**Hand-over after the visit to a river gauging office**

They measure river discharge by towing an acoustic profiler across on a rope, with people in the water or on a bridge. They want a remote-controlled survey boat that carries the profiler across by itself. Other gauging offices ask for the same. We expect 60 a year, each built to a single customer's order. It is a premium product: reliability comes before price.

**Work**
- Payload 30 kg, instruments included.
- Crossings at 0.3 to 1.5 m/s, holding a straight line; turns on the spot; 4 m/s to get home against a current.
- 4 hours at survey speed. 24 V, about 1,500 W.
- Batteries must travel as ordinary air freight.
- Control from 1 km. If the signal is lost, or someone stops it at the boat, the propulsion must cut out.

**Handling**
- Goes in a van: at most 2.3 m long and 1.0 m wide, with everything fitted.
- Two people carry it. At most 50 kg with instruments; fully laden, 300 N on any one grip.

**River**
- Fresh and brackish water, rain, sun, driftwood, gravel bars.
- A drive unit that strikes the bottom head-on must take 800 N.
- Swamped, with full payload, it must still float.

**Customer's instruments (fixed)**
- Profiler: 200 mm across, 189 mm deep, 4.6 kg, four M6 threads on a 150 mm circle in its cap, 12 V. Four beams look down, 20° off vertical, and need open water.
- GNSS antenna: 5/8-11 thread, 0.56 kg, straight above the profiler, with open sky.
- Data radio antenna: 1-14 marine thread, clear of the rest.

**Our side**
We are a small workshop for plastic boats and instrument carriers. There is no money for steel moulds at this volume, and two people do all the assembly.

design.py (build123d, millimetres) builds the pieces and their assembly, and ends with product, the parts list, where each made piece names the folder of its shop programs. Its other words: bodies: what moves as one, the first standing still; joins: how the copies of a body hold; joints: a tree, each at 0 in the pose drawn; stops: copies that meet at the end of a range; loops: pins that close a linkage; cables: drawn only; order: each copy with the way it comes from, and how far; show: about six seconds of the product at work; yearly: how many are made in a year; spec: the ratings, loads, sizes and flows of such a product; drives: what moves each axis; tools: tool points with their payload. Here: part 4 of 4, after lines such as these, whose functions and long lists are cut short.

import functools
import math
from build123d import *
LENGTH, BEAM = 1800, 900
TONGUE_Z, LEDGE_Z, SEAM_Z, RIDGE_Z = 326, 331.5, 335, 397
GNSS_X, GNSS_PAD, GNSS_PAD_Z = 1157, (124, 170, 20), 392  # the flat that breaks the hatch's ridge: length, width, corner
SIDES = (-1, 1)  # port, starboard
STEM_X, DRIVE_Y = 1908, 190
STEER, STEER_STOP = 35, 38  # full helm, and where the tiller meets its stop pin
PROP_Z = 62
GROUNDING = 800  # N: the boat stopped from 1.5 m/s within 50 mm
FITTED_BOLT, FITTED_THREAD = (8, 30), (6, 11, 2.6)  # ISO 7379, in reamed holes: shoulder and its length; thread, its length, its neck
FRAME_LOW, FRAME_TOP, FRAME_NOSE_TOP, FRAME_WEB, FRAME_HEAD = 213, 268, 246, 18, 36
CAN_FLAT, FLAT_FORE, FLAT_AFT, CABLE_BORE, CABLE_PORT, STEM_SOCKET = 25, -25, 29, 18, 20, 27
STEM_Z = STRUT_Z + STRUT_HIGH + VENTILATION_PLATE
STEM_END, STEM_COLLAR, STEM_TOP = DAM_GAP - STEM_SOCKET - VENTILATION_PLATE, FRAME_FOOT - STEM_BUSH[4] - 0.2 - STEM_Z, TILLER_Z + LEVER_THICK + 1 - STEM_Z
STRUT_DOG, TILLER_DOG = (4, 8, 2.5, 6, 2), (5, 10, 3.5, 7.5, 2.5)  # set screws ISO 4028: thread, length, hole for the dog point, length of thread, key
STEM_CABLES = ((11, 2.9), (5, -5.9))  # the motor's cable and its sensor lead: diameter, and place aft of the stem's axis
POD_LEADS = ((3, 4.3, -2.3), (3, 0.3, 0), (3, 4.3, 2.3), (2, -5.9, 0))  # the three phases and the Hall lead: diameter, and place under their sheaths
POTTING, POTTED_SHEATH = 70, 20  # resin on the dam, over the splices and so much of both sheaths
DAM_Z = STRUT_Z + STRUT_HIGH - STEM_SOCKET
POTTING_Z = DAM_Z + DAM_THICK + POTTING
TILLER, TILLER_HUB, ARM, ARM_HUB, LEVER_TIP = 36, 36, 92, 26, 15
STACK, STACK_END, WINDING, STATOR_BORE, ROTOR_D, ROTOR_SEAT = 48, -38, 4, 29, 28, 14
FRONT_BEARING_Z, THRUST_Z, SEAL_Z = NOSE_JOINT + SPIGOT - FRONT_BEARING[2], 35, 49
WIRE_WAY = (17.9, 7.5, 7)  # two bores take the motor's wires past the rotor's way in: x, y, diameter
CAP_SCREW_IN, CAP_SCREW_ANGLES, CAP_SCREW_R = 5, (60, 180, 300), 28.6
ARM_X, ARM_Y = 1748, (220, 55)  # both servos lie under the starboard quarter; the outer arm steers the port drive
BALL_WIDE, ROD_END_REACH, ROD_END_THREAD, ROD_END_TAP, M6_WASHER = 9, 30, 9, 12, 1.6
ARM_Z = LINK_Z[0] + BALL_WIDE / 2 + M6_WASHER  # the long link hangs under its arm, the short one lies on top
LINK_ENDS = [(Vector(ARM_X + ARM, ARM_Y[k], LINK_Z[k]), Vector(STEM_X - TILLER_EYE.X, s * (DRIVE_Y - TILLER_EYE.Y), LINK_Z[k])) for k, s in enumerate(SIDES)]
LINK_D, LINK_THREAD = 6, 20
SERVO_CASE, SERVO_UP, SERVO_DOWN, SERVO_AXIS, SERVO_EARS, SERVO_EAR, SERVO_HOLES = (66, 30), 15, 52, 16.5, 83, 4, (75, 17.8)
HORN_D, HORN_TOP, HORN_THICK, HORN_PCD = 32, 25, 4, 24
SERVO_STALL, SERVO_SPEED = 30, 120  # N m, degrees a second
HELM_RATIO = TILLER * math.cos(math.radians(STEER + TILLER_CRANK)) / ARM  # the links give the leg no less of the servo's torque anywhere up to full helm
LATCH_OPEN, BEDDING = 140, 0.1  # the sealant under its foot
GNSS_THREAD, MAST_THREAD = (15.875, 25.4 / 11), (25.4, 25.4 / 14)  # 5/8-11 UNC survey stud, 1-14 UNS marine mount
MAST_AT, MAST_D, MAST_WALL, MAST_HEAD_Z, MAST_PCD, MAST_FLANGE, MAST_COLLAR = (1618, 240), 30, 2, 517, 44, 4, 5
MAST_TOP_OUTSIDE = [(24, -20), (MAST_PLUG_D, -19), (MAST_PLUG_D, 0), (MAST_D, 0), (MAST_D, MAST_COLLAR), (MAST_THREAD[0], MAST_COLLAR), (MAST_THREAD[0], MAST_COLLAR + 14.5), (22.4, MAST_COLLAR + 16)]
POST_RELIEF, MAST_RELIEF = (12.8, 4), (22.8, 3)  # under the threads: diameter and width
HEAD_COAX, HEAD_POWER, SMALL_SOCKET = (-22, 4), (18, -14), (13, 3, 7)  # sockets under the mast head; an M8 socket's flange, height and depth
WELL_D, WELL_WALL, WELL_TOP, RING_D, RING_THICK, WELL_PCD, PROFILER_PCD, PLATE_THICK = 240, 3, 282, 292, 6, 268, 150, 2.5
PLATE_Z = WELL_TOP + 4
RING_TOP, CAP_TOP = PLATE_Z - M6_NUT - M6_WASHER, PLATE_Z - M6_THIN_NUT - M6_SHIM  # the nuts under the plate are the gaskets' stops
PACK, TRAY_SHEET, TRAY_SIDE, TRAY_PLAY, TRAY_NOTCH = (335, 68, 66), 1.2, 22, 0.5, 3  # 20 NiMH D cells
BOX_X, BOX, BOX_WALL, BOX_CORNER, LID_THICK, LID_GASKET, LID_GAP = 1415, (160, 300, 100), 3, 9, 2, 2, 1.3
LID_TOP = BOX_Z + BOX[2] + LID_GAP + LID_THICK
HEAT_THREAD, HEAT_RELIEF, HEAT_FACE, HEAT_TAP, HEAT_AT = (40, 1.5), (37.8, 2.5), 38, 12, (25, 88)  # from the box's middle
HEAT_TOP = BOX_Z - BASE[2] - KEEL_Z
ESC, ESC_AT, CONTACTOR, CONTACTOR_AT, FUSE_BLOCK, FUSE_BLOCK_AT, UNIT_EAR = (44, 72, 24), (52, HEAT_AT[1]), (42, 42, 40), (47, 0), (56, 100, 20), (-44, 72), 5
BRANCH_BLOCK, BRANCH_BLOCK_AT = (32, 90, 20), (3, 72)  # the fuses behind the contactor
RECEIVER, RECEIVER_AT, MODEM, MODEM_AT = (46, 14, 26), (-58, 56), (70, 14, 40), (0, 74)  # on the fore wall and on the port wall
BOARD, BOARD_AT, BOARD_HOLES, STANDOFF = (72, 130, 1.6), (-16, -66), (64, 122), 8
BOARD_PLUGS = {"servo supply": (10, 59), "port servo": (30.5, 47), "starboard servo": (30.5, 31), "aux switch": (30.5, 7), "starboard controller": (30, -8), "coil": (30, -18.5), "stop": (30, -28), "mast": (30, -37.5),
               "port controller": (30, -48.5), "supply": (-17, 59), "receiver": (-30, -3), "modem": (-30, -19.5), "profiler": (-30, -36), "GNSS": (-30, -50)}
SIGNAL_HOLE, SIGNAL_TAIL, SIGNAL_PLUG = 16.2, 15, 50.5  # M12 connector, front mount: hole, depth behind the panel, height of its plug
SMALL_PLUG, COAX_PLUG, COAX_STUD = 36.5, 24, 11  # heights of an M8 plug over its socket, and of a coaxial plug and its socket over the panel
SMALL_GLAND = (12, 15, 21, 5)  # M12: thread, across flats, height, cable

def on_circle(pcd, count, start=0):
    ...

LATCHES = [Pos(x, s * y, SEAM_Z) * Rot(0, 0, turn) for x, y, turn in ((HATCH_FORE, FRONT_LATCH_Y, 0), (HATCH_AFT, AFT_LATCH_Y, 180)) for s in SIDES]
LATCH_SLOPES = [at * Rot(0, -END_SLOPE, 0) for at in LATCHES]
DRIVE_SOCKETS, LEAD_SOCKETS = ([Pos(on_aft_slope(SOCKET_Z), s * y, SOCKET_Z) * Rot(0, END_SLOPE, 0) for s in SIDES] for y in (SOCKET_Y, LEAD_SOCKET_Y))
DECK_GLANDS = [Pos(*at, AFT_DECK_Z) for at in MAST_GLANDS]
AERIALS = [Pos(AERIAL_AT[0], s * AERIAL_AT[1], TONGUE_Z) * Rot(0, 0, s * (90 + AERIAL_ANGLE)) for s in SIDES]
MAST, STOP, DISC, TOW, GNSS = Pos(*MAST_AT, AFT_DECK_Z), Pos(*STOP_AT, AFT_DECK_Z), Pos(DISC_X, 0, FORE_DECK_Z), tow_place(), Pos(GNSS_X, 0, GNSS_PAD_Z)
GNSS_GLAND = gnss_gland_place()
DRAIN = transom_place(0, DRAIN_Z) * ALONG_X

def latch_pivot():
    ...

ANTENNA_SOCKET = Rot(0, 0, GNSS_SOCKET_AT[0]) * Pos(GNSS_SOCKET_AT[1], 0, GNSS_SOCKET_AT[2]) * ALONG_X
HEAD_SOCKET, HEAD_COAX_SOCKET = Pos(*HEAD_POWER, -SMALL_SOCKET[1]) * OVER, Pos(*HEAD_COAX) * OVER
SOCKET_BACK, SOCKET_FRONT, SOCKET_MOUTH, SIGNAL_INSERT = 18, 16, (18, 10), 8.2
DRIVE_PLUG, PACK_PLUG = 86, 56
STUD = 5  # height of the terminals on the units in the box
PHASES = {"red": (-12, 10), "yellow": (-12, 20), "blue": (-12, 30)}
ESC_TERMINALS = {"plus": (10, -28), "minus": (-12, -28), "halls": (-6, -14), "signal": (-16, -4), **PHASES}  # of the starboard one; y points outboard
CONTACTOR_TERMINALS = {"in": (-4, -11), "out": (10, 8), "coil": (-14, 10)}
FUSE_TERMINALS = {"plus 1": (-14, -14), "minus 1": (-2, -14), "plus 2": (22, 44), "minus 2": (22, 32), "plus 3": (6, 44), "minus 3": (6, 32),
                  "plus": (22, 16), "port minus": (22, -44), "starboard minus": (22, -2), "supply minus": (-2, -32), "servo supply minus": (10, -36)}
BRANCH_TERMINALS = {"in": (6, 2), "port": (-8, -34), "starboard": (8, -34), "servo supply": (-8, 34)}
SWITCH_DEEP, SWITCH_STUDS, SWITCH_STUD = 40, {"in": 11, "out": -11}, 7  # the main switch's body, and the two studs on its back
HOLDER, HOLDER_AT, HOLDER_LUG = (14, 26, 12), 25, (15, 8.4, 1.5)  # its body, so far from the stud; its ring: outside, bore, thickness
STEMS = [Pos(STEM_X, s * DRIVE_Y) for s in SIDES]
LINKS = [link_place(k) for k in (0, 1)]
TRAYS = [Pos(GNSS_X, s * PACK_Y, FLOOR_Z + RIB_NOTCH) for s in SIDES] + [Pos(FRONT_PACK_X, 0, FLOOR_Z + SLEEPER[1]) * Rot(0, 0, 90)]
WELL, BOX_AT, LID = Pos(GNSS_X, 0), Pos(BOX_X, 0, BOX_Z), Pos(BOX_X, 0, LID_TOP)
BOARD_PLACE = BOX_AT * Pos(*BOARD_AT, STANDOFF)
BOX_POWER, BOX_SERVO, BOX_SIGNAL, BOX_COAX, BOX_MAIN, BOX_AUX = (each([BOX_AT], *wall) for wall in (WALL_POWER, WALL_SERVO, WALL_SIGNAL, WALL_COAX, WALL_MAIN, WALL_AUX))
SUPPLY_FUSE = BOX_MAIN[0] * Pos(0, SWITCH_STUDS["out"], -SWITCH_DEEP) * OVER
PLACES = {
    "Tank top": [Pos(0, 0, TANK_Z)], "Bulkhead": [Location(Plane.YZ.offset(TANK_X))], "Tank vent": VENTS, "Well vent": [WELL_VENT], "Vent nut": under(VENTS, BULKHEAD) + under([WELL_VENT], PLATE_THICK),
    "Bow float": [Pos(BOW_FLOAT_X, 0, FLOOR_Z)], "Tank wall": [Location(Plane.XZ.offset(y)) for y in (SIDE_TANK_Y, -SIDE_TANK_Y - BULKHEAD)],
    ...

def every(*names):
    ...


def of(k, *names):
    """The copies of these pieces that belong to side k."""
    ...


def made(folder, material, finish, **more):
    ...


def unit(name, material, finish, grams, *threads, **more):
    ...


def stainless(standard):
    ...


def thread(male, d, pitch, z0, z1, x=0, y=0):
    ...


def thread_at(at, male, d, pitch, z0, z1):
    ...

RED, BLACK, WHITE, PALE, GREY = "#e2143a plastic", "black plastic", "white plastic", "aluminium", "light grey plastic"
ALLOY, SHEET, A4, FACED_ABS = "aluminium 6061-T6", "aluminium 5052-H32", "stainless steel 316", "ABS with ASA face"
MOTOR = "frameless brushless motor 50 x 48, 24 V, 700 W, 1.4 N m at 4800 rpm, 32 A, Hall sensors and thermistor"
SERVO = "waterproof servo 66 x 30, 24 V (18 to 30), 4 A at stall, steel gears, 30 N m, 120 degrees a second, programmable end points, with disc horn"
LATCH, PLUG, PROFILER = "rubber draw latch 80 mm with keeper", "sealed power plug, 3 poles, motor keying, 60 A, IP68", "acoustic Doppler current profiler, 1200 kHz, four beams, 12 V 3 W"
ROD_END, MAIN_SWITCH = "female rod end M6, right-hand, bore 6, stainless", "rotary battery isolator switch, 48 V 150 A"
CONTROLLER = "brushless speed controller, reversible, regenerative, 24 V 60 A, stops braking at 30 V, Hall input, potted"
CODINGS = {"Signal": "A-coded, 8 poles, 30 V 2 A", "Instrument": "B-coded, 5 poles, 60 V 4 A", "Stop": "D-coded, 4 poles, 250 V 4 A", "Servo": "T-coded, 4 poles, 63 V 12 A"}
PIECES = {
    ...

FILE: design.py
    "Hatch gasket": made("hatch_gasket", "foam", "black rubber"), "Bow guard": made("bow_guard", "PA12", "#d9dcee plastic"), "Deck disc": made("deck_disc", "ASA", WHITE),
    "Port skeg": made("port_skeg", SHEET, "black paint"), "Starboard skeg": made("starboard_skeg", SHEET, "black paint"),
    "Handle": made("handle", "acetal (POM)", BLACK), "Backing strip": made("backing_strip", SHEET, "aluminium"), "Latch backing": made("latch_backing", SHEET, "aluminium"),
    "Tow backing": made("tow_backing", SHEET, "aluminium"), "Post backing": made("post_backing", SHEET, "aluminium"), "Mast backing": made("mast_backing", SHEET, "aluminium"), "Skeg bar": made("skeg_bar", ALLOY, "aluminium"),
    "GNSS post": made("gnss_post", ALLOY, "aluminium"), "Mast foot": made("mast_foot", ALLOY, "#1c46d2 paint"), "Mast": made("mast", ALLOY, "#1c46d2 paint"), "Mast top": made("mast_top", ALLOY, "#1c46d2 paint", threads=[thread(True, *MAST_THREAD, MAST_TOP_OUTSIDE[-1][1], MAST_COLLAR + MAST_RELIEF[1])]),
    "Doubler": made("doubler", SHEET, "aluminium"), "Transom angle": made("transom_angle", ALLOY, PALE), "Frame": made("frame", ALLOY, PALE),
    "Stem": made("stem", A4, "stainless steel"), "Strut": made("strut", ALLOY, "dark grey paint"), "Tiller": made("tiller", ALLOY, PALE),
    "Ventilation plate": made("ventilation_plate", SHEET, "dark grey paint"), "Pod fin": made("pod_fin", "PA12", BLACK), "Heat plug": made("heat_plug", ALLOY, "aluminium", threads=[thread(True, *HEAT_THREAD, HEAT_TOP, HEAT_RELIEF[1])]),
    "Servo backing": made("servo_backing", SHEET, "aluminium"), "Housing gasket": made("housing_gasket", "rubber EPDM", "black rubber"),
    "Housing sleeve": made("housing_sleeve", ALLOY, PALE), "Potting dam": made("potting_dam", "rubber EPDM", "black rubber"),
    "Pod can": made("pod_can", ALLOY, "dark grey paint"), "Pod nose": made("pod_nose", ALLOY, "dark grey paint"), "Pod tail": made("pod_tail", ALLOY, "dark grey paint"),
    "Propeller shaft": made("propeller_shaft", A4, "stainless steel"), "Port propeller": made("port_propeller", "PA12", BLACK), "Starboard propeller": made("starboard_propeller", "PA12", BLACK),
    "Servo housing": made("servo_housing", ALLOY, PALE), "Stub shaft": made("stub_shaft", A4, "stainless steel"), "Servo arm": made("servo_arm", ALLOY, PALE),
    "Long link": made("long_link", A4, "stainless steel"), "Short link": made("short_link", A4, "stainless steel"), "Link spacer": made("link_spacer", ALLOY, PALE),
    "Well": made("well", "ABS", WHITE), "Well ring": made("well_ring", "ABS", WHITE), "Profiler plate": made("profiler_plate", SHEET, "aluminium"),
    "Battery tray": made("battery_tray", SHEET, "aluminium"), "Sleeper": made("sleeper", "ABS", WHITE), "Rib": made("rib", "ABS", WHITE),
    "Box base": made("box_base", SHEET, "aluminium"), "Control box": made("control_box", "PA12", GREY), "Box lid": made("box_lid", SHEET, "aluminium"), "Lid gasket": made("lid_gasket", "foam", "black rubber"),
    "Well gasket": made("well_gasket", "foam", "black rubber"), "Connector gasket": made("connector_gasket", "foam", "black rubber"), "Control board": made("control_board", "FR4", "green"),
    "Stud gasket": made("stud_gasket", "foam", "black rubber"),
    "Tank top": made("tank_top", "ABS", WHITE), "Bulkhead": made("bulkhead", "ABS", WHITE), "Bow float": made("bow_float", "foam", "#e6dcb4 plastic"),
    "Tank wall": made("tank_wall", "ABS", WHITE), "Tank end": made("tank_end", "ABS", WHITE),
    "Heat plug nut": unit("lock nut M40 x 1.5, nylon", "PA6", BLACK, 8, thread(False, *HEAT_THREAD, 0, 7)),
    "Fin screw": unit("socket cap screw M3 x 12, nylon, which parts before the leg is harmed", "PA6", BLACK, 0.2, thread(True, 3, 0.5, 0, -12)),
    "Frame bolt": unit("shoulder screw 8 x 30, M6, ISO 7379, stainless", A4, "stainless steel", 19, thread(True, FITTED_THREAD[0], 1, -FITTED_BOLT[1] - FITTED_THREAD[2], -FITTED_BOLT[1] - FITTED_THREAD[1])),
    "Skeg screw": unit("button head screw M5 x 16, nylon, which shears before the hull is harmed", "PA6", BLACK, 0.5, thread(True, 5, 0.8, 0, -16)),
    **dict.fromkeys(("Tank vent", "Well vent"), unit("screw-in membrane vent M12 x 1.5, high flow, IP68", "PA6", BLACK, 2, thread(True, 12, 1.5, 0, -9))), "Vent nut": unit("lock nut M12 x 1.5, nylon", "PA6", BLACK, 1, thread(False, 12, 1.5, 0, 5)),
    "Stator": unit(MOTOR, "laminated silicon steel", "steel", 360), "Windings": unit(MOTOR, "copper, potted", "copper", 150), "Hall board": unit(MOTOR, "glass-epoxy board", "green", 3),
    "Rotor": unit(MOTOR, "sleeved neodymium magnets on steel", "nickel", 175), "Potting": unit("two-part potting resin for underwater cable joints, poured", "polyurethane resin", BLACK, 16),
    "Cable bush": unit("push-in strain relief grommet for a hole of 18, with ways for cables of 11 and 5", "rubber EPDM", "black rubber", 2),
    **{f"{name} bearing {ring} ring": {"bought": f"BEARING {size} 2RS"} for name, size in (("Front", 608), ("Thrust", 6001)) for ring in ("inner", "outer")},
    "Bore clip": unit("internal circlip DIN 472 28 x 1.2", "spring steel", "blackened steel", 1.8, flexible=True), "Shaft clip": unit("external circlip DIN 471 12 x 1", "spring steel", "blackened steel", 0.5, flexible=True),
    "Lip seal": unit("rotary shaft seal 10 x 22 x 7, type A, FKM", "rubber FKM", "black rubber", 4.6), "Pod O-ring": {"bought": "ORING 47x2", "material": "rubber NBR"}, "Stub O-ring": {"bought": "ORING 13.5x1.5", "material": "rubber NBR"},
    "Strut O-ring": {"bought": "ORING 22x1.5", "material": "rubber NBR"},
    "Stem bush": unit("flanged plain bush 22 x 25 x 15, flange 32, acetal, for use under water", "acetal (POM)", "light grey plastic", 3), "Stub bush": unit("flanged plain bush 16 x 18 x 12, flange 24, plastic", "filled pa6 with solid lubricant", "light grey plastic", 1.2),
    "Servo case": unit(SERVO, "aluminium", BLACK, 245), "Servo output": unit(SERVO, "steel", "aluminium", 14, *(thread(False, 3, 0.5, HORN_TOP, HORN_TOP - HORN_THICK, *p) for p in on_circle(HORN_PCD, 4, 45))),
    "Rod end": unit(ROD_END, A4, "stainless steel", 19.6, {"male": False, "d": LINK_D, "pitch": 1, "from": [ROD_END_REACH, 0, 0], "to": [ROD_END_REACH - ROD_END_TAP, 0, 0]}), "Rod end ball": unit(ROD_END, "stainless steel 420", "chrome", 5.4),
    "Latch base": unit(LATCH, "PA6-GF30", BLACK, 9), "Latch strap": unit(LATCH, "rubber EPDM", "black rubber", 19), "Latch keeper": unit("keeper knob M4 for a rubber draw latch", A4, "black paint", 7, thread(True, 4, 0.7, 0, -11)),
    "GNSS antenna": unit("GNSS smart antenna with differential receiver, 12 V 3 W, 5/8-11 mount, M8 socket", "PC", WHITE, 560, thread(False, *GNSS_THREAD, 0, 18), thread_at(ANTENNA_SOCKET, False, 8, 1, 0, -SMALL_SOCKET[2])),
    "Mast head": unit("data radio antenna, 900 MHz, active, 12 V, 1-14 mount, coaxial and M8 sockets", "ASA", WHITE, 140, thread(False, *MAST_THREAD, 0, 18), thread_at(HEAD_SOCKET, False, 8, 1, 0, -SMALL_SOCKET[2]),
                      thread_at(HEAD_COAX_SOCKET, True, 6.35, 0.706, 3, COAX_STUD)),
    "Small plug": unit("moulded-on cable plug M8, A-coded, 4 poles, 30 V 3 A, IP67", "TPU", WHITE, 6, thread(True, 8, 1, 0, -6.5)),
    "Coax plug": unit("coaxial cable plug RP-SMA with sealing boot", "brass", BLACK, 4, thread(False, 6.35, 0.706, 4, COAX_STUD)),
    "Aerial": unit("whip aerial 2.4 GHz with swivel and bulkhead socket", "TPE", BLACK, 16, thread(True, 6.35, 0.706, 0, -10)), "Aerial nut": unit("nut 1/4-36 of a coaxial socket", "brass", "brass", 1, thread(False, 6.35, 0.706, 0, 2.5)),
    "Coax bulkhead": unit("coaxial bulkhead coupler RP-SMA", "brass", "brass", 6, thread(True, 6.35, 0.706, 0, -10), thread(True, 6.35, 0.706, 3, COAX_STUD)),
    "Tow ring": unit("towing ring 40 mm with saddle", A4, "chrome", 45), "Drain plug": unit("drain plug with socket M20", "PA6", BLACK, 9, thread(True, 20, 1.5, 0, -12)),
    "Drain nut": unit("lock nut M20 x 1.5, nylon", "PA6", BLACK, 3, thread(False, 20, 1.5, 0, 6)),
    "Stop button": unit("latching stop button 12 mm, normally closed, 24 V 2 A, IP67", "PA6", "red plastic", 12, thread(True, 12, 0.75, 0, -12)), "Stop nut": unit("panel nut M12 x 0.75", "brass", "nickel", 2, thread(False, 12, 0.75, 0, 3)),
    **{name: unit(f"sealed panel socket, {kind} keying, 60 A, IP68", "PA6", BLACK, 28, thread(True, 24, 1.5, 0, -11), thread(True, 24, 1.5, 3, SOCKET_FRONT)) for name, kind in (("Socket", "3 poles, motor"), ("Pack socket", "2 poles, battery"))},
    "Socket nut": unit("lock nut M24 x 1.5, nylon", "PA6", BLACK, 3, thread(False, 24, 1.5, 0, 5)),
    "Drive plug": unit(PLUG, "PA6", BLACK, 50, thread(False, 24, 1.5, 4, SOCKET_FRONT)), "Drive plug sleeve": unit(PLUG, "PA6", "#1c46d2 plastic", 5),
    "Pack plug": unit("sealed power plug, 2 poles, battery keying, 60 A, IP68", "PA6", BLACK, 38, thread(False, 24, 1.5, 4, SOCKET_FRONT)),
    "Motor plug": unit(PLUG + ", short body", "PA6", BLACK, 40, thread(False, 24, 1.5, 4, SOCKET_FRONT)),
    **{f"{name} socket": unit(f"sealed panel socket M12, {coding}, IP67", "brass, nickel plated", "nickel", 21, thread(True, 16, 1.5, 0, -SIGNAL_TAIL), thread(False, 12, 1, 4, -5)) for name, coding in CODINGS.items()},
    **{f"{name} plug": unit(f"sealed cable plug M12, {coding}, IP67", "PA6", BLACK, 23, thread(True, 12, 1, 4, -4.5)) for name, coding in CODINGS.items()},
    "Signal nut": unit("panel nut M16 x 1.5", "brass, nickel plated", "nickel", 2.8, thread(False, 16, 1.5, 0, 3)),
    "Small gland": unit("long-thread screw gland M12 x 1.5 for cable of 3 to 6 mm, nylon, IP68", "PA6", BLACK, 4, thread(True, 12, 1.5, 0, -9)), "Small gland nut": unit("lock nut M12 x 1.5, nylon", "PA6", BLACK, 1, thread(False, 12, 1.5, 0, 5)),
    "Profiler": unit(PROFILER, "acetal (POM)", WHITE, 3900), "Profiler cap": unit(PROFILER, "acetal (POM)", "#b3141c plastic", 700, *(thread(False, 6, 1, 0, -16, *p) for p in on_circle(PROFILER_PCD, 4, 45))),
    "Battery pack": unit("NiMH battery pack 24 V 10 Ah, 20 D cells, high-rate, with 60 A fuse and thermal cut-out", "NiMH cells in a PVC sleeve", WHITE, 3300), "Battery strap": unit("hook-and-loop strap 38 mm", "fabric", "black fabric", 10),
    "Port controller": unit(CONTROLLER + ", port", "aluminium", "black paint", 130), "Starboard controller": unit(CONTROLLER + ", starboard", "aluminium", "black paint", 130),
    "Contactor": unit("contactor 150 A DC, coil 24 V 3 W", "PA6-GF30", BLACK, 160), "Fuse block": unit("fuse block 32 V 150 A, three 60 A fuses, with plus and minus bars", "PA6-GF30", BLACK, 170),
    "Branch block": unit("fuse block 32 V 150 A with one feed stud, two 60 A bolt-down fuses and a 10 A blade fuse", "PA6-GF30", BLACK, 95),
    "Supply fuse": unit("blade fuse 32 V 7.5 A in a holder with a ring for an M8 stud", "PA6", BLACK, 10), "Switch stud nut": unit("thin nut ISO 4035 M8, brass", "brass", "brass", 3.2, thread(False, 8, 1.25, 0, 4)),
    "Receiver": unit("radio control receiver 2.4 GHz with telemetry and two aerial leads, 5 V", "ABS", BLACK, 18), "Data modem": unit("serial radio modem 900 MHz, 12 V 3 W", "aluminium", "aluminium", 60),
    "Main switch": unit(MAIN_SWITCH, "PA6-GF30", BLACK, 95, thread(True, 24, 1.5, -BOX_WALL, 10), *(thread(True, 8, 1.25, -SWITCH_DEEP, -SWITCH_DEEP - SWITCH_STUD, 0, y) for y in SWITCH_STUDS.values())),
    "Main switch nut": unit("lock nut M24 x 1.5, brass", "brass", "nickel", 10, thread(False, 24, 1.5, 0, 5)),
    "Aux switch": unit("toggle switch with boot, 24 V 10 A", "PA6", BLACK, 20, thread(True, 12, 0.75, -BOX_WALL, 8)), "Aux switch nut": unit("panel nut M12 x 0.75", "brass", "nickel", 2, thread(False, 12, 0.75, 0, 3)),
    "Board standoff": unit("hexagon standoff M3 x 8, male and female", "brass", "brass", 1.6, thread(True, 3, 0.5, 0, -5), thread(False, 3, 0.5, STANDOFF, STANDOFF - 6)),
    "Arm washer": unit("large washer ISO 7093 M5", A4, "stainless steel", 1.2), **dict.fromkeys(("Keeper washer", "Rail washer"), unit("large washer ISO 7093 M4", A4, "stainless steel", 0.8)),
    "Stud shim": unit("shim washer M6, 12 x 1", A4, "stainless steel", 0.7),
    "Spring washer": unit("spring lock washer M6, DIN 127 B, 6.1 x 11.8 x 1.6", A4, "stainless steel", 0.9), "Lid insert": {"bought": "INSERT M4x6"},
    "Set screw": unit("dog-point set screw ISO 4028 M4 x 8", A4, "stainless steel", 0.6, thread(True, STRUT_DOG[0], 0.7, STRUT_DOG[3], 0)),
    "Tiller set screw": unit("dog-point set screw ISO 4028 M5 x 10", A4, "stainless steel", 1, thread(True, TILLER_DOG[0], 0.8, TILLER_DOG[3], 0)),
    **{name: stainless(standard) for standard, names in {
        "ISO7380 M6x18": ["Handle screw"], "ISO7380 M5x12": ["Tow screw", "Arm screw"], "ISO7380 M4x16": ["Post screw", "Mast screw", "Housing screw"], "ISO7380 M4x12": ["Latch screw"],
        "ISO4762 M6x16": ["Transom screw"], "ISO4762 M6x20": ["Short tiller pin"], "ISO4762 M6x30": ["Arm pin"], "ISO4762 M6x40": ["Long tiller pin"], "ISO4762 M5x12": ["Heat screw"],
        "ISO4762 M4x40": ["Strut screw"], "ISO4762 M4x12": ["Servo screw", "Rail screw"], "ISO4762 M4x8": ["Lid screw"], "ISO4762 M3x8": ["Horn screw"], "ISO4762 M3x6": ["Unit screw", "Board screw"],
        "ISO10642 M3x8": ["Pod screw"], "ISO4017 M6x30": ["Well bolt"], "ROD M6x30": ["Profiler stud"], "ISO2338 4x10": ["Housing pin"], "ISO2338 4x20": ["Drive pin"], "ISO2338 8x20": ["Stop pin"],
        "TAPPING 4.2x13": ["Base screw"], "ISO4032 M6": ["Plate nut"], "DIN315 M6": ["Wing nut"], "ISO4035 M6": ["Stud nut", "Link nut"],
        "ISO10511 M4": ["Keeper nut", "Post nut", "Mast nut"], "ISO7040 M6": ["Frame nut", "Arm pin nut"], "ISO7040 M8": ["Propeller nut"],
        "ISO7089 M6": ["Frame washer", "Plate washer", "Handle washer", "Ball washer", "Pin washer"], "ISO7089 M8": ["Propeller washer", "Shoulder washer"]}.items() for name in names},
}

SIDE_NAMES = ("port", "starboard")
LATCH_NAMES = [f"{end} {side} latch" for end in ("fore", "aft") for side in SIDE_NAMES]
PROPELLERS, LINK_RODS = ("Port propeller-1", "Starboard propeller-1"), ("Long link-1", "Short link-1")
TILLER_FITTINGS = (["Ball washer-3", "Pin washer-3", "Short tiller pin-1"], ["Link spacer-1", "Pin washer-4", "Long tiller pin-1"])
X, Y, Z = Vector(1, 0, 0), Vector(0, 1, 0), Vector(0, 0, 1)


def outward(at):
    return at.z_axis.direction


BODIES, JOINTS, STOPS, LOOPS, DRIVES, JOINS = {"hull": []}, [], [], [], [], []

for k, side in enumerate(SIDE_NAMES):
    one = lambda name: of(k, name)[0]
    BODIES[f"{side} leg"] = of(k, "Stem", "Strut", "Strut screw", "Strut O-ring", "Ventilation plate", "Pod fin", "Fin screw", "Potting dam", "Potting", "Cable bush", "Tiller", "Set screw", "Tiller set screw",
                               "Pod can", "Pod nose", "Pod tail", "Pod screw", "Pod O-ring", "Stator", "Windings", "Hall board",
                               "Front bearing outer ring", "Thrust bearing outer ring", "Bore clip", "Lip seal") + TILLER_FITTINGS[k] + of(k, "Rod end ball")[1:]
    BODIES[f"{side} rotor"] = of(k, "Propeller shaft", "Rotor", "Front bearing inner ring", "Thrust bearing inner ring", "Shaft clip", "Drive pin", "Propeller washer", "Propeller nut") + [PROPELLERS[k]]
    BODIES[f"{side} arm"] = of(k, "Servo output", "Stub shaft", "Stub O-ring", "Horn screw", "Servo arm", "Arm washer", "Arm screw", "Arm pin", "Arm pin nut") + [f"Ball washer-{k + 1}", f"Pin washer-{k + 1}", one("Rod end ball")]
    BODIES[f"{side} link"] = of(k, "Rod end", "Link nut") + [LINK_RODS[k]]
    JOINTS += [{"name": f"{side} steering", "type": "hinge", "on": "hull", "moves": f"{side} leg", "at": [STEM_X, SIDES[k] * DRIVE_Y, FRAME_TOP], "axis": Z, "range": [-STEER_STOP, STEER_STOP]},
               {"name": f"{side} propeller", "type": "hinge", "on": f"{side} leg", "moves": f"{side} rotor", "at": [STEM_X + THRUST_Z, SIDES[k] * DRIVE_Y, PROP_Z], "axis": X},
               {"name": f"{side} servo", "type": "hinge", "on": "hull", "moves": f"{side} arm", "at": [ARM_X, ARM_Y[k], ARM_Z], "axis": Z},
               {"name": f"{side} link", "type": "hinge", "on": f"{side} arm", "moves": f"{side} link", "at": LINK_ENDS[k][0], "axis": Z}]
    STOPS += [{"joint": f"{side} steering", "at": s * STEER_STOP, "between": [one("Tiller"), one("Stop pin")]} for s in SIDES]
    LOOPS.append({"between": [f"{side} link", f"{side} leg"], "at": LINK_ENDS[k][1], "axis": Z})
    DRIVES += [{"joint": f"{side} steering", "by": of(k, "Servo case", "Servo output"), "rated": round(SERVO_STALL / 3 * HELM_RATIO, 1), "peak": round(SERVO_STALL * HELM_RATIO, 1), "speed": round(SERVO_SPEED * ARM / TILLER, -2)},
               {"joint": f"{side} propeller", "by": of(k, "Stator", "Rotor"), "rated": 1.4, "peak": 2.6, "speed": 4800 * 6}]
    JOINS += [[one(a), one(b), how] for a, b, how in (
        ("Stator", "Pod can", "glue"), ("Rotor", "Propeller shaft", "glue"), ("Stem", "Strut", "glue"), ("Potting", "Stem", "glue"), ("Cable bush", "Stem", "press"), ("Stop pin", "Frame", "press"), ("Drive pin", "Propeller shaft", "press"),
        ("Front bearing inner ring", "Propeller shaft", "press"), ("Thrust bearing inner ring", "Propeller shaft", "press"), ("Thrust bearing outer ring", "Pod tail", "press"),
        ("Bore clip", "Pod tail", "snap"), ("Shaft clip", "Propeller shaft", "snap"), ("Stub bush", "Servo housing", "press"), ("Tank wall", "Tank end", "glue"))]
    JOINS += [[copy, one("Pod tail"), "press"] for copy in of(k, "Lip seal")] + [[copy, one("Frame"), "press"] for copy in of(k, "Stem bush")]
    JOINS += [[copy, one("Servo housing"), "press"] for copy in of(k, "Housing pin")]
BODIES["hatch"] = every("Hatch", "Latch keeper", "Keeper washer", "Keeper nut", "GNSS post", "GNSS antenna", "Post screw", "Post backing", "Post nut") + ["Small plug-1", "Small gland-3", "Small gland nut-3"]
for k, name in enumerate(LATCH_NAMES):
    BODIES[name] = [f"Latch strap-{k + 1}"]
    JOINTS.append({"name": name, "type": "hinge", "on": "hull", "moves": name, "at": (LATCHES[k] * Pos(latch_pivot())).position, "axis": -LATCHES[k].y_axis.direction, "range": [0, LATCH_OPEN],
                   "holds_by": [f"Latch strap-{k + 1}", f"Latch keeper-{k + 1}"]})
# The hatch is lifted far enough to unplug the GNSS antenna, and then taken away
JOINTS.append({"name": "hatch", "type": "slide", "on": "hull", "moves": "hatch", "at": [GNSS_X, 0, SEAM_Z], "axis": Z, "range": [0, 120], "loose": True, "after": dict.fromkeys(LATCH_NAMES, 110)})
# ABS and aluminium are bonded with methacrylate, with a fillet along every edge of a tank; the float with polyurethane; stator, rotor and stem with epoxy; foam gaskets by their own adhesive.
# Every fitting on hull, deck and hatch is bedded in solvent-free polyurethane sealant, and so are the box's walls on its floor. Skeg bars, doublers and backing plates are drawn into place by their screws while the glue is wet.
# Every screw through hull, deck, hatch or the box's floor is set in that sealant alone, which locks it and seals its thread: anaerobic threadlocker cracks ABS, and is kept off the shells.
# Medium threadlocker is used only on steel screws in the legs, the linkage and the servo units, metal to metal; the nylon screws go in dry.
JOINS += [[copy, "Hull-1", "glue"] for copy in every("Deck", "Bow guard", "Tank top", "Bulkhead", "Bow float", "Tank wall", "Tank end", "Rib", "Doubler", "Well", "Sleeper", "Skeg bar") + ["Well ring-1"]]
JOINS += [[copy, "Tank top-1", "glue"] for copy in every("Bulkhead", "Bow float", "Tank wall", "Tank end")] + [[copy, "Bulkhead-1", "glue"] for copy in every("Tank wall")]
JOINS += [[copy, rib, "glue"] for rib in every("Rib") for copy in every("Tank wall") + ["Well ring-1", "Battery tray-1", "Battery tray-2"]] + [[copy, "Rib-2", "glue"] for copy in every("Skeg bar")]
JOINS += [[copy, "Deck-1", "glue"] for copy in every("Hatch gasket", "Deck disc", "Latch backing", "Backing strip", "Tow backing", "Mast backing", "Servo backing")] + [["Post backing-1", "Hatch-1", "glue"]]
JOINS += [[copy, "Well-1", "glue"] for copy in every("Well ring", "Well gasket")] + [[copy, "Mast-1", "glue"] for copy in every("Mast foot", "Mast top")]
JOINS += [[copy, "Control box-1", "glue"] for copy in every("Box base", "Lid gasket", "Receiver", "Data modem")] + [[copy, "Control box-1", "press"] for copy in every("Lid insert")]
# The straps close by hook and loop
JOINS += [[f"Battery strap-{k + 1}", f"{name}-{k // 2 + 1}", "tie"] for name in ("Battery tray", "Battery pack") for k in range(6)] + [[copy, "Battery tray-3", "glue"] for copy in every("Sleeper")]


# ---- order of assembly
def put(names, way=Z, travel=320):
    return {"put": names if isinstance(names, list) else [names], "from": way, "travel": travel}


def along_axes(name, part=slice(None), travel=40):
    """One step for each copy, which comes in along its own axis."""
    return [put(copy, outward(at), travel) for copy, at in list(zip(every(name), PLACES[name]))[part]]


def group(name, *steps):
    return {"group": name, "steps": list(steps)}


def pod_steps(k, side):
    """The motor's leads are drawn out through can and strut, and the pod is tested for leaks under a cap on the strut's socket. The dam is slid down the leads, and they are spliced above it to the cables, which hang through the stem.
    The stem goes down over the splices on to the dam, and the resin is run in through a thin tube."""
    def it(name, way, travel=170):
        return put(of(k, name), way, travel)

    rings, seals, screws = of(k, "Pod O-ring"), of(k, "Lip seal"), 2 * len(CAP_SCREW_ANGLES) * k
    return [
        group(f"{side} shaft", it("Propeller shaft", Z), put(of(k, "Thrust bearing inner ring", "Thrust bearing outer ring"), X, 90), it("Shaft clip", X, 80)),
        group(f"{side} tail", it("Pod tail", Z), put(rings[1], -X, 20), put(seals[1], -X, 40), put(seals[0], -X, 40), put(f"@{side} shaft", -X, 90), it("Bore clip", -X, 140), it("Rotor", -X, 70)),
        group(f"{side} nose", it("Pod nose", Z), put(rings[0], X, 20)),
        group(f"{side} pod", it("Pod can", Z), put(of(k, "Stator", "Windings", "Hall board"), -X, 90), put(f"@{side} tail", X), *along_axes("Pod screw", slice(screws + 3, screws + 6), 20),
              put(of(k, "Front bearing inner ring", "Front bearing outer ring"), -X, 30), put(f"@{side} nose", -X, 30), *along_axes("Pod screw", slice(screws, screws + 3), 20),
              it("Strut O-ring", Z, 20), it("Strut", Z, 30), it("Ventilation plate", Z, 20), it("Strut screw", Z, 60), it("Potting dam", Z, 40), it("Stem", Z, 50), *along_axes("Set screw", slice(2 * k, 2 * k + 2), 20),
              {"put": of(k, "Potting"), "in_place": "poured"}, it("Drive pin", -Z, 50), put(PROPELLERS[k], X, 50), it("Propeller washer", X, 20), it("Propeller nut", X, 20), it("Pod fin", -Z, 30), it("Fin screw", -Z, 50)),
        put(f"@{side} pod", -Z, 140), it("Tiller", Z, 30), it("Cable bush", Z, 20), *along_axes("Tiller set screw", slice(2 * k, 2 * k + 2), 20)]


def frame_steps(k, side):
    """Frame and angles are bolted up on the bench, where the fitted bolts set the leg's trim, and go on the transom as one."""
    angles, washers = of(k, "Transom angle"), every("Shoulder washer")
    return [group(f"{side} frame", put(of(k, "Frame")), *along_axes("Stem bush", slice(2 * k, 2 * k + 2)), put(of(k, "Stop pin"), Z, 30), put(angles[0], -Y, 30), put(angles[1], Y, 30),
                  put(washers[2 * k:2 * k + 2], -Y, 30), put(of(k, "Frame bolt"), -Y, 60), put(washers[2 * k + 4:2 * k + 6], Y, 30), put(of(k, "Frame washer"), Y, 30), put(of(k, "Frame nut"), Y, 30)),
            put(f"@{side} frame", OUT_OF_TRANSOM, 40), put(of(k, "Transom screw"), OUT_OF_TRANSOM, 70)]


def servo_steps(k, side):
    """A unit goes in and out whole, through the hatchway with the box lifted out; its two screws are driven from the deck."""
    return [group(f"{side} servo", put(of(k, "Servo case", "Servo output")), put(of(k, "Stub shaft"), Z, 30), put(of(k, "Horn screw"), Z, 50), put(of(k, "Stub O-ring"), Z, 40)),
            group(f"{side} servo unit", put(of(k, "Servo housing")), put(of(k, "Stub bush", "Housing pin"), Z, 30), put(f"@{side} servo", -Z, 70), put(of(k, "Servo screw"), -Z, 70), put(of(k, "Housing gasket"), Z, 50)),
            {"put": [f"@{side} servo unit"], "path": [-Z * 30, X * (BOX_X - ARM_X), Z * 260] if k else [-Z * 30, X * (BOX_X - ARM_X), -Y * 100, Z * 260]}]


def link_steps(k, side):
    way, ends, balls, nuts = LINKS[k].x_axis.direction, of(k, "Rod end"), of(k, "Rod end ball"), of(k, "Link nut")
    return group(f"{side} link", put(LINK_RODS[k]), put(nuts[0], -way, 20), put(nuts[1], way, 20), put([ends[0], balls[0]], -way, 20), put([ends[1], balls[1]], way, 20))


def through_hull(names, way, inward=25):
    return {"put": names, "path": [way * inward, Z * 200]}


def behind_box(name, part=slice(None)):
    """Plugs that go down the hatchway, aft over the box's lid, and into its aft wall."""
    return [{"put": [copy], "path": [X * 18, Z * (LID_TOP + 22 - at.position.Z), -X * BOX[0], Z * 200]} for copy, at in list(zip(every(name), PLACES[name]))[part]]


ON_DECK, INSIDE, ON_HATCH = slice(2), slice(2, None), slice(2, None)  # which copies of a socket, nut or gland
OUT_OF_TRANSOM = outward(DRAIN)
ORDER = [
    group("well", put("Well-1"), put("Well ring-2", Z, 30), put(every("Plate washer")[4:], -Z, 20), put(every("Well bolt"), -Z, 40), put(every("Plate washer")[:4], Z, 40),
          put(every("Plate nut"), Z, 40), put("Well ring-1", -Z, 30), put("Well gasket-1", Z, 40)),
    put("Hull-1"), put("@well"), put(every("Rib")), put(every("Sleeper")),
    group("bulkhead", put("Bulkhead-1"), put("Tank vent-1", X, 20), put("Vent nut-1", -X, 20)), put("@bulkhead"), put(every("Tank wall")),
    *(step for k, side in enumerate(SIDE_NAMES) for step in (group(f"{side} tank end", put(of(k, "Tank end")), put(f"Tank vent-{k + 2}", X, 20), put(f"Vent nut-{k + 2}", -X, 20)), put(f"@{side} tank end"))),
    put("Bow float-1"), put("Tank top-1"),
    put(every("Skeg bar")), put(every("Port skeg", "Starboard skeg"), -Z, 20), put(every("Skeg screw"), -Z, 30), put(every("Battery tray")),
    through_hull(every("Doubler"), -X, 40), *frame_steps(0, "port"), *frame_steps(1, "starboard"),
    put("Drain plug-1", OUT_OF_TRANSOM, 40), through_hull(["Drain nut-1"], -OUT_OF_TRANSOM), put(every("Heat plug"), -Z, 30), put(every("Heat plug nut")), put("Bow guard-1", (-X - Z).normalized(), 100),
    group("mast", put("Mast foot-1"), put("Mast-1", Z, 40), put("Mast top-1", Z, 40)),
    group("deck", put("Deck-1"), put(every("Backing strip", "Latch backing", "Tow backing", "Mast backing", "Servo backing"), -Z, 90), put(every("Handle", "Hatch gasket", "Deck disc", "Aerial", "Stop button"), Z, 110), put(every("Handle washer"), Z, 90), put(every("Handle screw"), Z, 100),
          put(every("Aerial nut")[:2] + ["Stop nut-1"], -Z, 90), put("Tow ring-1", Z, 30), *along_axes("Tow screw"), *along_axes("Signal socket", ON_DECK), *along_axes("Signal nut", ON_DECK),
          *along_axes("Socket", ON_DECK), *along_axes("Socket nut", ON_DECK), *along_axes("Small gland", ON_DECK), *along_axes("Small gland nut", ON_DECK),
          put("@mast", Z, 60), put(every("Mast screw"), Z, 60), put(every("Mast nut"), -Z, 70), put("Mast head-1", Z, 30), put(["Small plug-2", "Coax plug-4"], -Z, 20)),
    put("@deck", Z, 150), *servo_steps(0, "port"), *servo_steps(1, "starboard"), put(every("Housing sleeve"), Z, 30), put(every("Housing screw"), Z, 40),
    # The box is wired and tried on the bench; its lid goes on in the boat, after the screws of the heat plugs
    group("box walls", put("Control box-1"), put(every("Lid insert"), Z, 20), put("Lid gasket-1", Z, 20), put(every("Receiver", "Data modem"), Z, 60),
          *along_axes("Socket", INSIDE), *along_axes("Pack socket"), *along_axes("Socket nut", INSIDE),
          *along_axes("Signal socket", INSIDE), *along_axes("Servo socket"), *along_axes("Stop socket"), *along_axes("Instrument socket"), *along_axes("Signal nut", INSIDE, 20),
          *along_axes("Coax bulkhead"), *along_axes("Aerial nut", INSIDE, 20), put("Main switch-1", X, 50), put("Main switch nut-1", -X, 40), put("Aux switch-1", Y, 40), put("Aux switch nut-1", -Y, 30),
          put("Supply fuse-1", X, 20), put(every("Switch stud nut"), X, 20)),
    group("box", put("Box base-1"), put(every("Port controller", "Starboard controller", "Contactor", "Fuse block", "Branch block", "Board standoff"), Z, 30), put(every("Unit screw"), Z, 60), put("Control board-1", Z, 60), put(every("Board screw"), Z, 60),
          put("@box walls", Z, 60), put(every("Base screw"), -Z, 30)),
    put("@box"), put(every("Heat screw")), put(every("Rail washer")), put(every("Rail screw")), put("Box lid-1"), put(every("Lid screw")),
    *behind_box("Motor plug"), *behind_box("Signal plug", INSIDE), *behind_box("Servo plug"), *behind_box("Stop plug"), *behind_box("Instrument plug", slice(1)),
    *along_axes("Instrument plug", slice(1, 3), 20), *along_axes("Coax plug", slice(3), 12),
    *pod_steps(0, "port"), *pod_steps(1, "starboard"), link_steps(0, "port"), link_steps(1, "starboard"),
    put(["Ball washer-3", "Link spacer-1"], Z, 40), put("@port link", Z, 60), put("Pin washer-3", Z, 20), put("Short tiller pin-1", Z, 40), put("Ball washer-1", Z, 30), put(every("Servo arm"), Z, 40), put(every("Arm washer"), Z, 30), put(every("Arm screw"), Z, 30),
    put("Pin washer-1", -Z, 20), put("Arm pin-1", -Z, 35), put("Arm pin nut-1", Z, 30), put("Ball washer-2", Z, 30), put("@starboard link", Z, 40), put(["Pin washer-2", "Pin washer-4"], Z, 20),
    put(["Arm pin-2", "Long tiller pin-1"], Z, 50), put("Arm pin nut-2", -Z, 30),
    *(put([f"Drive plug-{k + 1}", f"Drive plug sleeve-{k + 1}"], outward(at), 40) for k, at in enumerate(DRIVE_SOCKETS)),
    *along_axes("Signal plug", ON_DECK, 20), put(every("Battery pack")), {"put": every("Battery strap"), "in_place": "tied"}, *(through_hull([copy], -X, 14) for copy in ("Pack plug-3", "Pack plug-2", "Pack plug-1")),
    group("plate", put("Profiler plate-1"), put("Well vent-1", Z, 20), put("Vent nut-4", -Z, 20)),
    group("profiler", put(["Profiler-1", "Profiler cap-1"]), put(every("Profiler stud"), Z, 30), put(every("Stud shim"), Z, 30), put(every("Stud nut"), Z, 30),
          put(every("Stud gasket", "Connector gasket"), Z, 30), put("@plate", Z, 40), put(every("Spring washer")[4:], Z, 30), put(every("Wing nut")[4:], Z, 30)),
    put("@profiler"), put(every("Spring washer")[:4], Z, 80), put(every("Wing nut")[:4], Z, 80),
    group("hatch", put("Hatch-1"), *along_axes("Latch keeper"), *along_axes("Keeper washer", travel=20), *along_axes("Keeper nut", travel=20), put("Post backing-1", -Z, 70),
          put("GNSS post-1", Z, 20), put(every("Post screw"), Z, 60), put(every("Post nut"), -Z, 70), *along_axes("Small gland", ON_HATCH), *along_axes("Small gland nut", ON_HATCH),
          put("GNSS antenna-1", Z, 30), *along_axes("Small plug", slice(1), 20)),
    put("@hatch", Z, 200), *(put([f"Latch base-{k + 1}", f"Latch strap-{k + 1}"], outward(at), 40) for k, at in enumerate(LATCH_SLOPES)), put(every("Latch screw"), Z, 80),
]


# ---- cables
def spot(at, x=0.0, y=0.0, z=0.0):
    return (at * Pos(x, y, z)).position


def cable(d, colour, *stations):
    """stations: a point, (point, direction) or (body, point, direction); the body is the hull unless it is named."""
    rows = [s if isinstance(s[0], str) else ("hull", *s) if isinstance(s[0], (Vector, tuple)) else ("hull", s) for s in ((s,) if isinstance(s, Vector) else s for s in stations)]
    points = [Vector(row[1]) for row in rows]
    ways = [Vector(row[2]) if len(row) > 2 else (points[i] - points[i - 1]).normalized() + (points[i + 1] - points[i]).normalized() for i, row in enumerate(rows)]
    return {"d": d, "finish": f"{colour} rubber", "through": [[row[0], point, way.normalized()] for row, point, way in zip(rows, points, ways)]}


def out_through(at, high=SMALL_GLAND[2]):
    """Through a gland from inside."""
    return [(spot(at, z=-10), outward(at)), (spot(at, z=high), outward(at))]


def into(at, depth=SIGNAL_TAIL, y=0.0):
    """The end of a lead on the back of a socket or switch."""
    return spot(at, 0, y, -depth), outward(at)


def out_of(at, high=SIGNAL_PLUG, y=0.0):
    """The start of a lead on the back of a plug."""
    return spot(at, 0, y, high), outward(at)


def reverse(station):
    return station[0], -station[1]


def moulded_on(plug):
    """The end of a lead that runs on through its M8 plug to the contacts."""
    return [reverse(out_of(plug, z)) for z in (SMALL_PLUG, 1 - SMALL_SOCKET[2])]


def terminal(name, size, terminals, key, side=1):
    return spot(PLACES[name][0], terminals[key][0], side * terminals[key][1], size[2] + STUD), Z


def on_board(key, y=0.0):
    return spot(BOARD_PLACE * Pos(*BOARD_PLUGS[key]), y, 0, BOARD[2]), Z


def fuse_block(key):
    return terminal("Fuse block", FUSE_BLOCK, FUSE_TERMINALS, key)


def branch_block(key):
    return terminal("Branch block", BRANCH_BLOCK, BRANCH_TERMINALS, key)


def contactor(key):
    return terminal("Contactor", CONTACTOR, CONTACTOR_TERMINALS, key)


def controller(k, key):
    return terminal(("Port controller", "Starboard controller")[k], ESC, ESC_TERMINALS, key, SIDES[k])


def main_switch(key):
    return reverse(into(BOX_MAIN[0], SWITCH_DEEP + SWITCH_STUD, SWITCH_STUDS[key]))


def lead(name, d, colour, start, end, *beyond):
    """From one station to another over the points of its way; beyond: stations past the second."""
    way = [spot(BOX_AT, *p) for p in BOX_WAYS[name]] if name in BOX_WAYS else [Vector(p) for p in HULL_WAYS.get(name, ())]
    return cable(d, colour, start, *way, end, *beyond)


def down_stem(k, x):
    return [(f"{SIDE_NAMES[k]} leg", (STEM_X + x, SIDES[k] * DRIVE_Y, z), -Z) for z in (STEM_Z + STEM_TOP + 6, POTTING_Z - POTTED_SHEATH)]


MOTOR_LOOPS = ([(1664, -68, 452), (1724, -88, 493), (1786, -112, 505), (1844, -137, 489), (1889, -161, 453), (1918, -180, 403), (1921, -188, 345)],
               [(1656, 66, 468), (1694, 85, 522), (1744, 105, 536), (1805, 130, 513), (1863, 160, 460), (1900, 180, 395), (1911, 189, 335)])
SENSOR_LOOPS = ([(1676, -37, 420), (1752, -70, 436), (1832, -115, 445), (1882, -150, 433), (1908, -178, 400), (1911, -192, 350)],
                [(1686, 37, 462), (1764, 80, 498), (1812, 112, 498), (1856, 146, 455), (1888, 174, 395), (1900, 187, 335)])
# Points along the leads' ways, which keep them clear of each other and bend them no tighter than three diameters
BOX_WAYS = {
    "port halls": [(51, -73, 41)], "port plus": [(23, -4, 52)], "port pulse": [(21, -100, 46)], "port servo": [(48, -36, 72)], "port coax": [(-52, -70, 76)], "starboard halls": [(51, 73, 41)],
    "starboard plus": [(40, 50, 54)], "starboard minus": [(20, 63, 52)], "starboard pulse": [(-7, -17, 23)], "starboard servo": [(42, -61, 68)], "starboard coax": [(-52, -50, 76)],
    "pack 1 plus": [(-24, -21, 59)], "pack 1 minus": [(-25, -36, 51)], "pack 3 plus": [(-46, 115, 41)], "pack 3 minus": [(-44, 105, 39)],
    "to the switch": [(-12, 77, 55), (1, 47, 68), (-7, 23, 70)], "to the contactor": [(20, -11, 74), (37, -11, 63)], "to the branches": [(26, 50, 87)], "supply minus": [(-32, 6, 41)],
    "servo supply plus": [(43, 7, 61), (3, 2, 28)], "servo supply minus": [(-23, 20, 41)], "coil": [(26, -34, 58)], "modem coax": [(37, -122, 84)], "profiler": [(-41, -109, 32)],
    "GNSS": [(-49, -120, 31)], "stop": [(38, -93, 49)],
}
HULL_WAYS = {
    "port motor cable": [(1626, -44, 141), (1576, 33, 185)], "port sensor lead": [(1567, -66, 201)], "port servo lead": [(1697, 252, 194), (1734, 258, 185)],
    "port aerial lead": [(1186, -121, 245), (1141, -125, 250), (824, -88, 258), (683, -68, 281)], "starboard motor cable": [(1648, 81, 135), (1625, -12, 160)],
    "starboard sensor lead": [(1579, 59, 214)], "starboard aerial lead": [(1207, -115, 248), (1149, -124, 256), (778, 17, 259), (679, 58, 283)], "pack 1 lead minus": [(1262, -115, 222)],
    "pack 2 lead plus": [(1262, 115, 222)], "pack 3 lead plus": [(972, 125, 238), (1212, 129, 196)], "pack 3 lead minus": [(1167, 125, 210)], "profiler lead": [(1362, -231, 204), (1183, -32, 339)],
    "GNSS lead": [(1348, -257, 205), (1292, -266, 265), (1197, -175, 305), (1150, -17, 308), (1172, 82, 334)], "stop lead": [(1612, -107, 220)],
    "mast coax": [(1482, -197, 224), (1527, -182, 231), (1587, 44, 238), (1584, 236, 258)], "mast lead": [(1586, -94, 224), (1650, 154, 255)],
}
STOP_SOCKET, MAST_SOCKET, PROFILER_SOCKET, GNSS_SOCKET = BOX_SIGNAL[2:]
RECEIVER_FACE, MODEM_FACE = PLACES["Receiver"][0] * Pos(0, RECEIVER[1] / 2), PLACES["Data modem"][0] * Pos(0, MODEM[1] / 2)
POLES = (("plus", "red", 4.5), ("minus", "black", -4.5))

# Rails
#   24 V, 60 A   from each of three like packs, charged together and fitted as a set, by a red and a black wire of 6 mm2 to a 60 A fuse; no diodes, so the packs take back the braking current
#   24 V, 150 A  from the fuse block through the main switch, which shuts off everything, and the contactor; 16 mm2. Drawn: 70 A as rated, 129 A at the drives' peak of 10 s, which is 43 A a pack
#   24 V, 60 A   from the branch block, which the contactor feeds by 16 mm2, through a 60 A fuse to each controller, 6 mm2
#   24 V, 10 A   from the branch block through a 10 A fuse, ahead of wire, plug and surge diode, to the board, 1.5 mm2; there through a 5 A fuse to each servo
#   24 V, 5 A    through a 7.5 A fuse on the main switch's stud to the board's main fuse, 1.5 mm2
#   5 V, 0.2 A   from a converter of their own to the microcontroller and the receiver
#   12 V, 1 A    through a 2 A fuse, a second converter and the auxiliary switch, and a resettable fuse each, to profiler, GNSS antenna, modem and mast head
#   24 V, 0.5 A  through a fuse on the board to the stop button and the contactor's coil
# Loads
#   each motor, 32 A, 59 A at peak: its controller, black cable of 3 x 4 mm2 through plugs on box and deck and down the stem; Hall sensors and thermistor: yellow lead, through plugs likewise
#   each servo, 4 A at stall: 24 V and a pulse from the board, through a plug on the box; each controller: a pulse from the board; receiver: serial line to the board, two coaxial leads to the aerials
#   contactor's coil: a transistor on the board, in series with the stop button, so that the button or a lost signal cuts both propellers and both servos
#   profiler and GNSS antenna: 12 V and serial lines through plugs on the box, across the board to the modem, whose coaxial lead runs to the mast head
# The board's plugs differ in series or pin count wherever their pins differ; only the two servos, the two controllers, and profiler and GNSS antenna share a kind.
# A sheathed signal or servo cable carries all the cores of its load, the return included; the heavy wires are drawn singly.
CABLES = []
for k, (s, side) in enumerate(zip(SIDES, SIDE_NAMES)):
    socket, power, leg, case = DRIVE_SOCKETS[k], BOX_POWER[3 + k], f"{side} leg", PLACES["Servo case"][k]
    (motor_d, motor_x), (sensor_d, sensor_x) = STEM_CABLES
    CABLES += [
        cable(motor_d, "black", out_of(socket, DRIVE_PLUG), *MOTOR_LOOPS[k], *down_stem(k, motor_x)),
        cable(sensor_d, "yellow", out_of(LEAD_SOCKETS[k]), *SENSOR_LOOPS[k], *down_stem(k, sensor_x)),
        # the stator's own leads, in thin sleeving, and the Hall board's: from the sheaths down through resin and dam, and on two to a way
        *(cable(d, colour, *((leg, spot(STEMS[k], x, y, z), -Z) for z in (POTTING_Z - POTTED_SHEATH, DAM_Z)),
                *((leg, spot(STEMS[k], along, way * (WIRE_WAY[1] + 1.55 * out), PROP_Z + WIRE_WAY[0]), -X) for along in (-CABLE_PORT / 2 - 1, STACK_END + WINDING + 1.2)))
          for (d, x, y), (colour, way, out) in zip(POD_LEADS, (("red", -1, 1), ("black", -1, -1), ("blue", 1, 1), ("yellow", 1, -1)))),
        *(lead(f"{side} phase {colour}", 4, colour, controller(k, colour), into(power, SOCKET_BACK, s * 6 * (n - 1))) for n, colour in enumerate(PHASES)),
        lead(f"{side} halls", 4, "yellow", controller(k, "halls"), into(BOX_SIGNAL[k])),
        lead(f"{side} plus", 5, "red", branch_block(side), reverse(controller(k, "plus"))),
        lead(f"{side} minus", 5, "black", fuse_block(f"{side} minus"), reverse(controller(k, "minus"))),
        lead(f"{side} pulse", 3, "white", on_board(f"{side} controller"), reverse(controller(k, "signal"))),
        lead(f"{side} servo", 4, "black", on_board(f"{side} servo"), into(BOX_SERVO[k])),
        lead(f"{side} coax", 2, "black", (spot(RECEIVER_FACE, (12, -8)[k], 0, 6), X), into(BOX_COAX[k], 12)),
        lead(f"{side} motor cable", motor_d, "black", out_of(power, PACK_PLUG), into(socket, SOCKET_BACK)),
        lead(f"{side} sensor lead", sensor_d, "yellow", out_of(BOX_SIGNAL[k]), into(LEAD_SOCKETS[k])),
        lead(f"{side} servo lead", 5, "black", out_of(BOX_SERVO[k]), (spot(case, SERVO_AXIS, 0, 5 - SERVO_DOWN), -case.x_axis.direction)),
        lead(f"{side} aerial lead", 3, "black", out_of(BOX_COAX[k], COAX_PLUG), into(AERIALS[k], 10)),
    ]
for k, tray in enumerate(TRAYS):
    for pole, colour, y in POLES:
        CABLES += [lead(f"pack {k + 1} lead {pole}", 5, colour, (spot(tray, (-120, -120, 120)[k], y, TRAY_SHEET + PACK[2]), Z), reverse(out_of(BOX_POWER[k], PACK_PLUG, 0.6 * y))),
                   lead(f"pack {k + 1} {pole}", 5, colour, fuse_block(f"{pole} {k + 1}"), into(BOX_POWER[k], SOCKET_BACK, y))]
CABLES += [
    lead("to the switch", 8, "red", fuse_block("plus"), reverse(main_switch("in"))),
    lead("to the contactor", 8, "red", main_switch("out"), reverse(contactor("in"))),
    lead("to the branches", 8, "red", contactor("out"), reverse(branch_block("in"))),
    lead("supply plus", 3, "red", (spot(SUPPLY_FUSE, -HOLDER[0] / 2, HOLDER_AT, HOLDER[2] / 2), -Z), reverse(on_board("supply", -2))),
    lead("supply minus", 3, "black", fuse_block("supply minus"), reverse(on_board("supply", 2))),
    lead("servo supply plus", 3, "red", branch_block("servo supply"), reverse(on_board("servo supply", 2))),
    lead("servo supply minus", 3, "black", fuse_block("servo supply minus"), reverse(on_board("servo supply", -2))),
    lead("coil", 3, "blue", on_board("coil"), reverse(contactor("coil"))),
    lead("receiver", 3, "grey", on_board("receiver"), (spot(RECEIVER_FACE, 2, 0, -8), -X)),
    lead("aux switch", 4, "red", on_board("aux switch"), into(BOX_AUX[0], 24)),
    lead("modem", 4, "grey", on_board("modem"), (spot(MODEM_FACE, -20, 0, -10), -Y)),
    lead("modem coax", 2, "black", (spot(MODEM_FACE, 26, 0, 12), Y), into(BOX_COAX[2], 12)),
    *(lead(key, 4, "black", on_board(key), into(at)) for key, at in (("profiler", PROFILER_SOCKET), ("GNSS", GNSS_SOCKET), ("stop", STOP_SOCKET), ("mast", MAST_SOCKET))),
    lead("profiler lead", 5, "black", out_of(PROFILER_SOCKET), (spot(WELL, z=CAP_TOP + 22), -Z)),
    lead("GNSS lead", 5, "black", out_of(GNSS_SOCKET), *(("hatch", *station) for station in (*out_through(GNSS_GLAND), *moulded_on(PLACES["Small plug"][0])))),
    lead("stop lead", 4, "black", out_of(STOP_SOCKET), into(STOP, 24)),
    lead("mast coax", 5, "yellow", out_of(BOX_COAX[2], COAX_PLUG), *out_through(DECK_GLANDS[0]), (1568, 266, 372), (1574, 258, 435), reverse(out_of(PLACES["Coax plug"][3], COAX_PLUG))),
    lead("mast lead", 5, "white", out_of(MAST_SOCKET), *out_through(DECK_GLANDS[1]), (1648, 186, 385), (1650, 206, 436), *moulded_on(PLACES["Small plug"][1])),
]

PROPELLER_TURNS = lambda turns: {"port propeller": 360 * turns, "starboard propeller": -360 * turns}
HELM = lambda angle: {"port steering": angle, "starboard steering": angle}

product = {
    "name": "Remote hydrographic survey boat, 1.8 m, with two steered outdrives",
    "yearly": 60,
    "pieces": PIECES,
    "bodies": BODIES,
    "joins": JOINS,
    "joints": JOINTS,
    "stops": STOPS,
    "loops": LOOPS,
    "drives": DRIVES,
    "tools": [{"on": "Profiler plate-1", "at": [GNSS_X, 0, PLATE_Z], "payload_kg": 30}],
    "cables": CABLES,
    "order": ORDER,
    "show": [{"move": PROPELLER_TURNS(3), "seconds": 1, "steady": True}, {"move": {**PROPELLER_TURNS(6), **HELM(STEER)}, "seconds": 1.2, "steady": True},
             {"move": {**PROPELLER_TURNS(11), **HELM(-STEER)}, "seconds": 1.8, "steady": True}, {"move": {**PROPELLER_TURNS(14), **HELM(0)}, "seconds": 1.2, "steady": True},
             {"move": {**PROPELLER_TURNS(16), "port propeller": 360 * 12}, "seconds": 1, "steady": True}],
    "spec": {"grams": 36200, "size": [None, BEAM, None], "volts": 24, "watts": 1500, "run_hours": 4,
             # the laden boat lifted by two of its handles; each drive's thrust when it pulls at the bank; one pod run aground
             "loads": [{"on": copy, "newtons": 300, "way": [0, 0, 1]} for copy in every("Handle")] + [{"on": copy, "newtons": 140, "way": [-1, 0, 0]} for copy in every("Propeller shaft")]
             + [{"on": "Pod nose-2", "newtons": GROUNDING, "way": [1, 0, 0]}]},
}
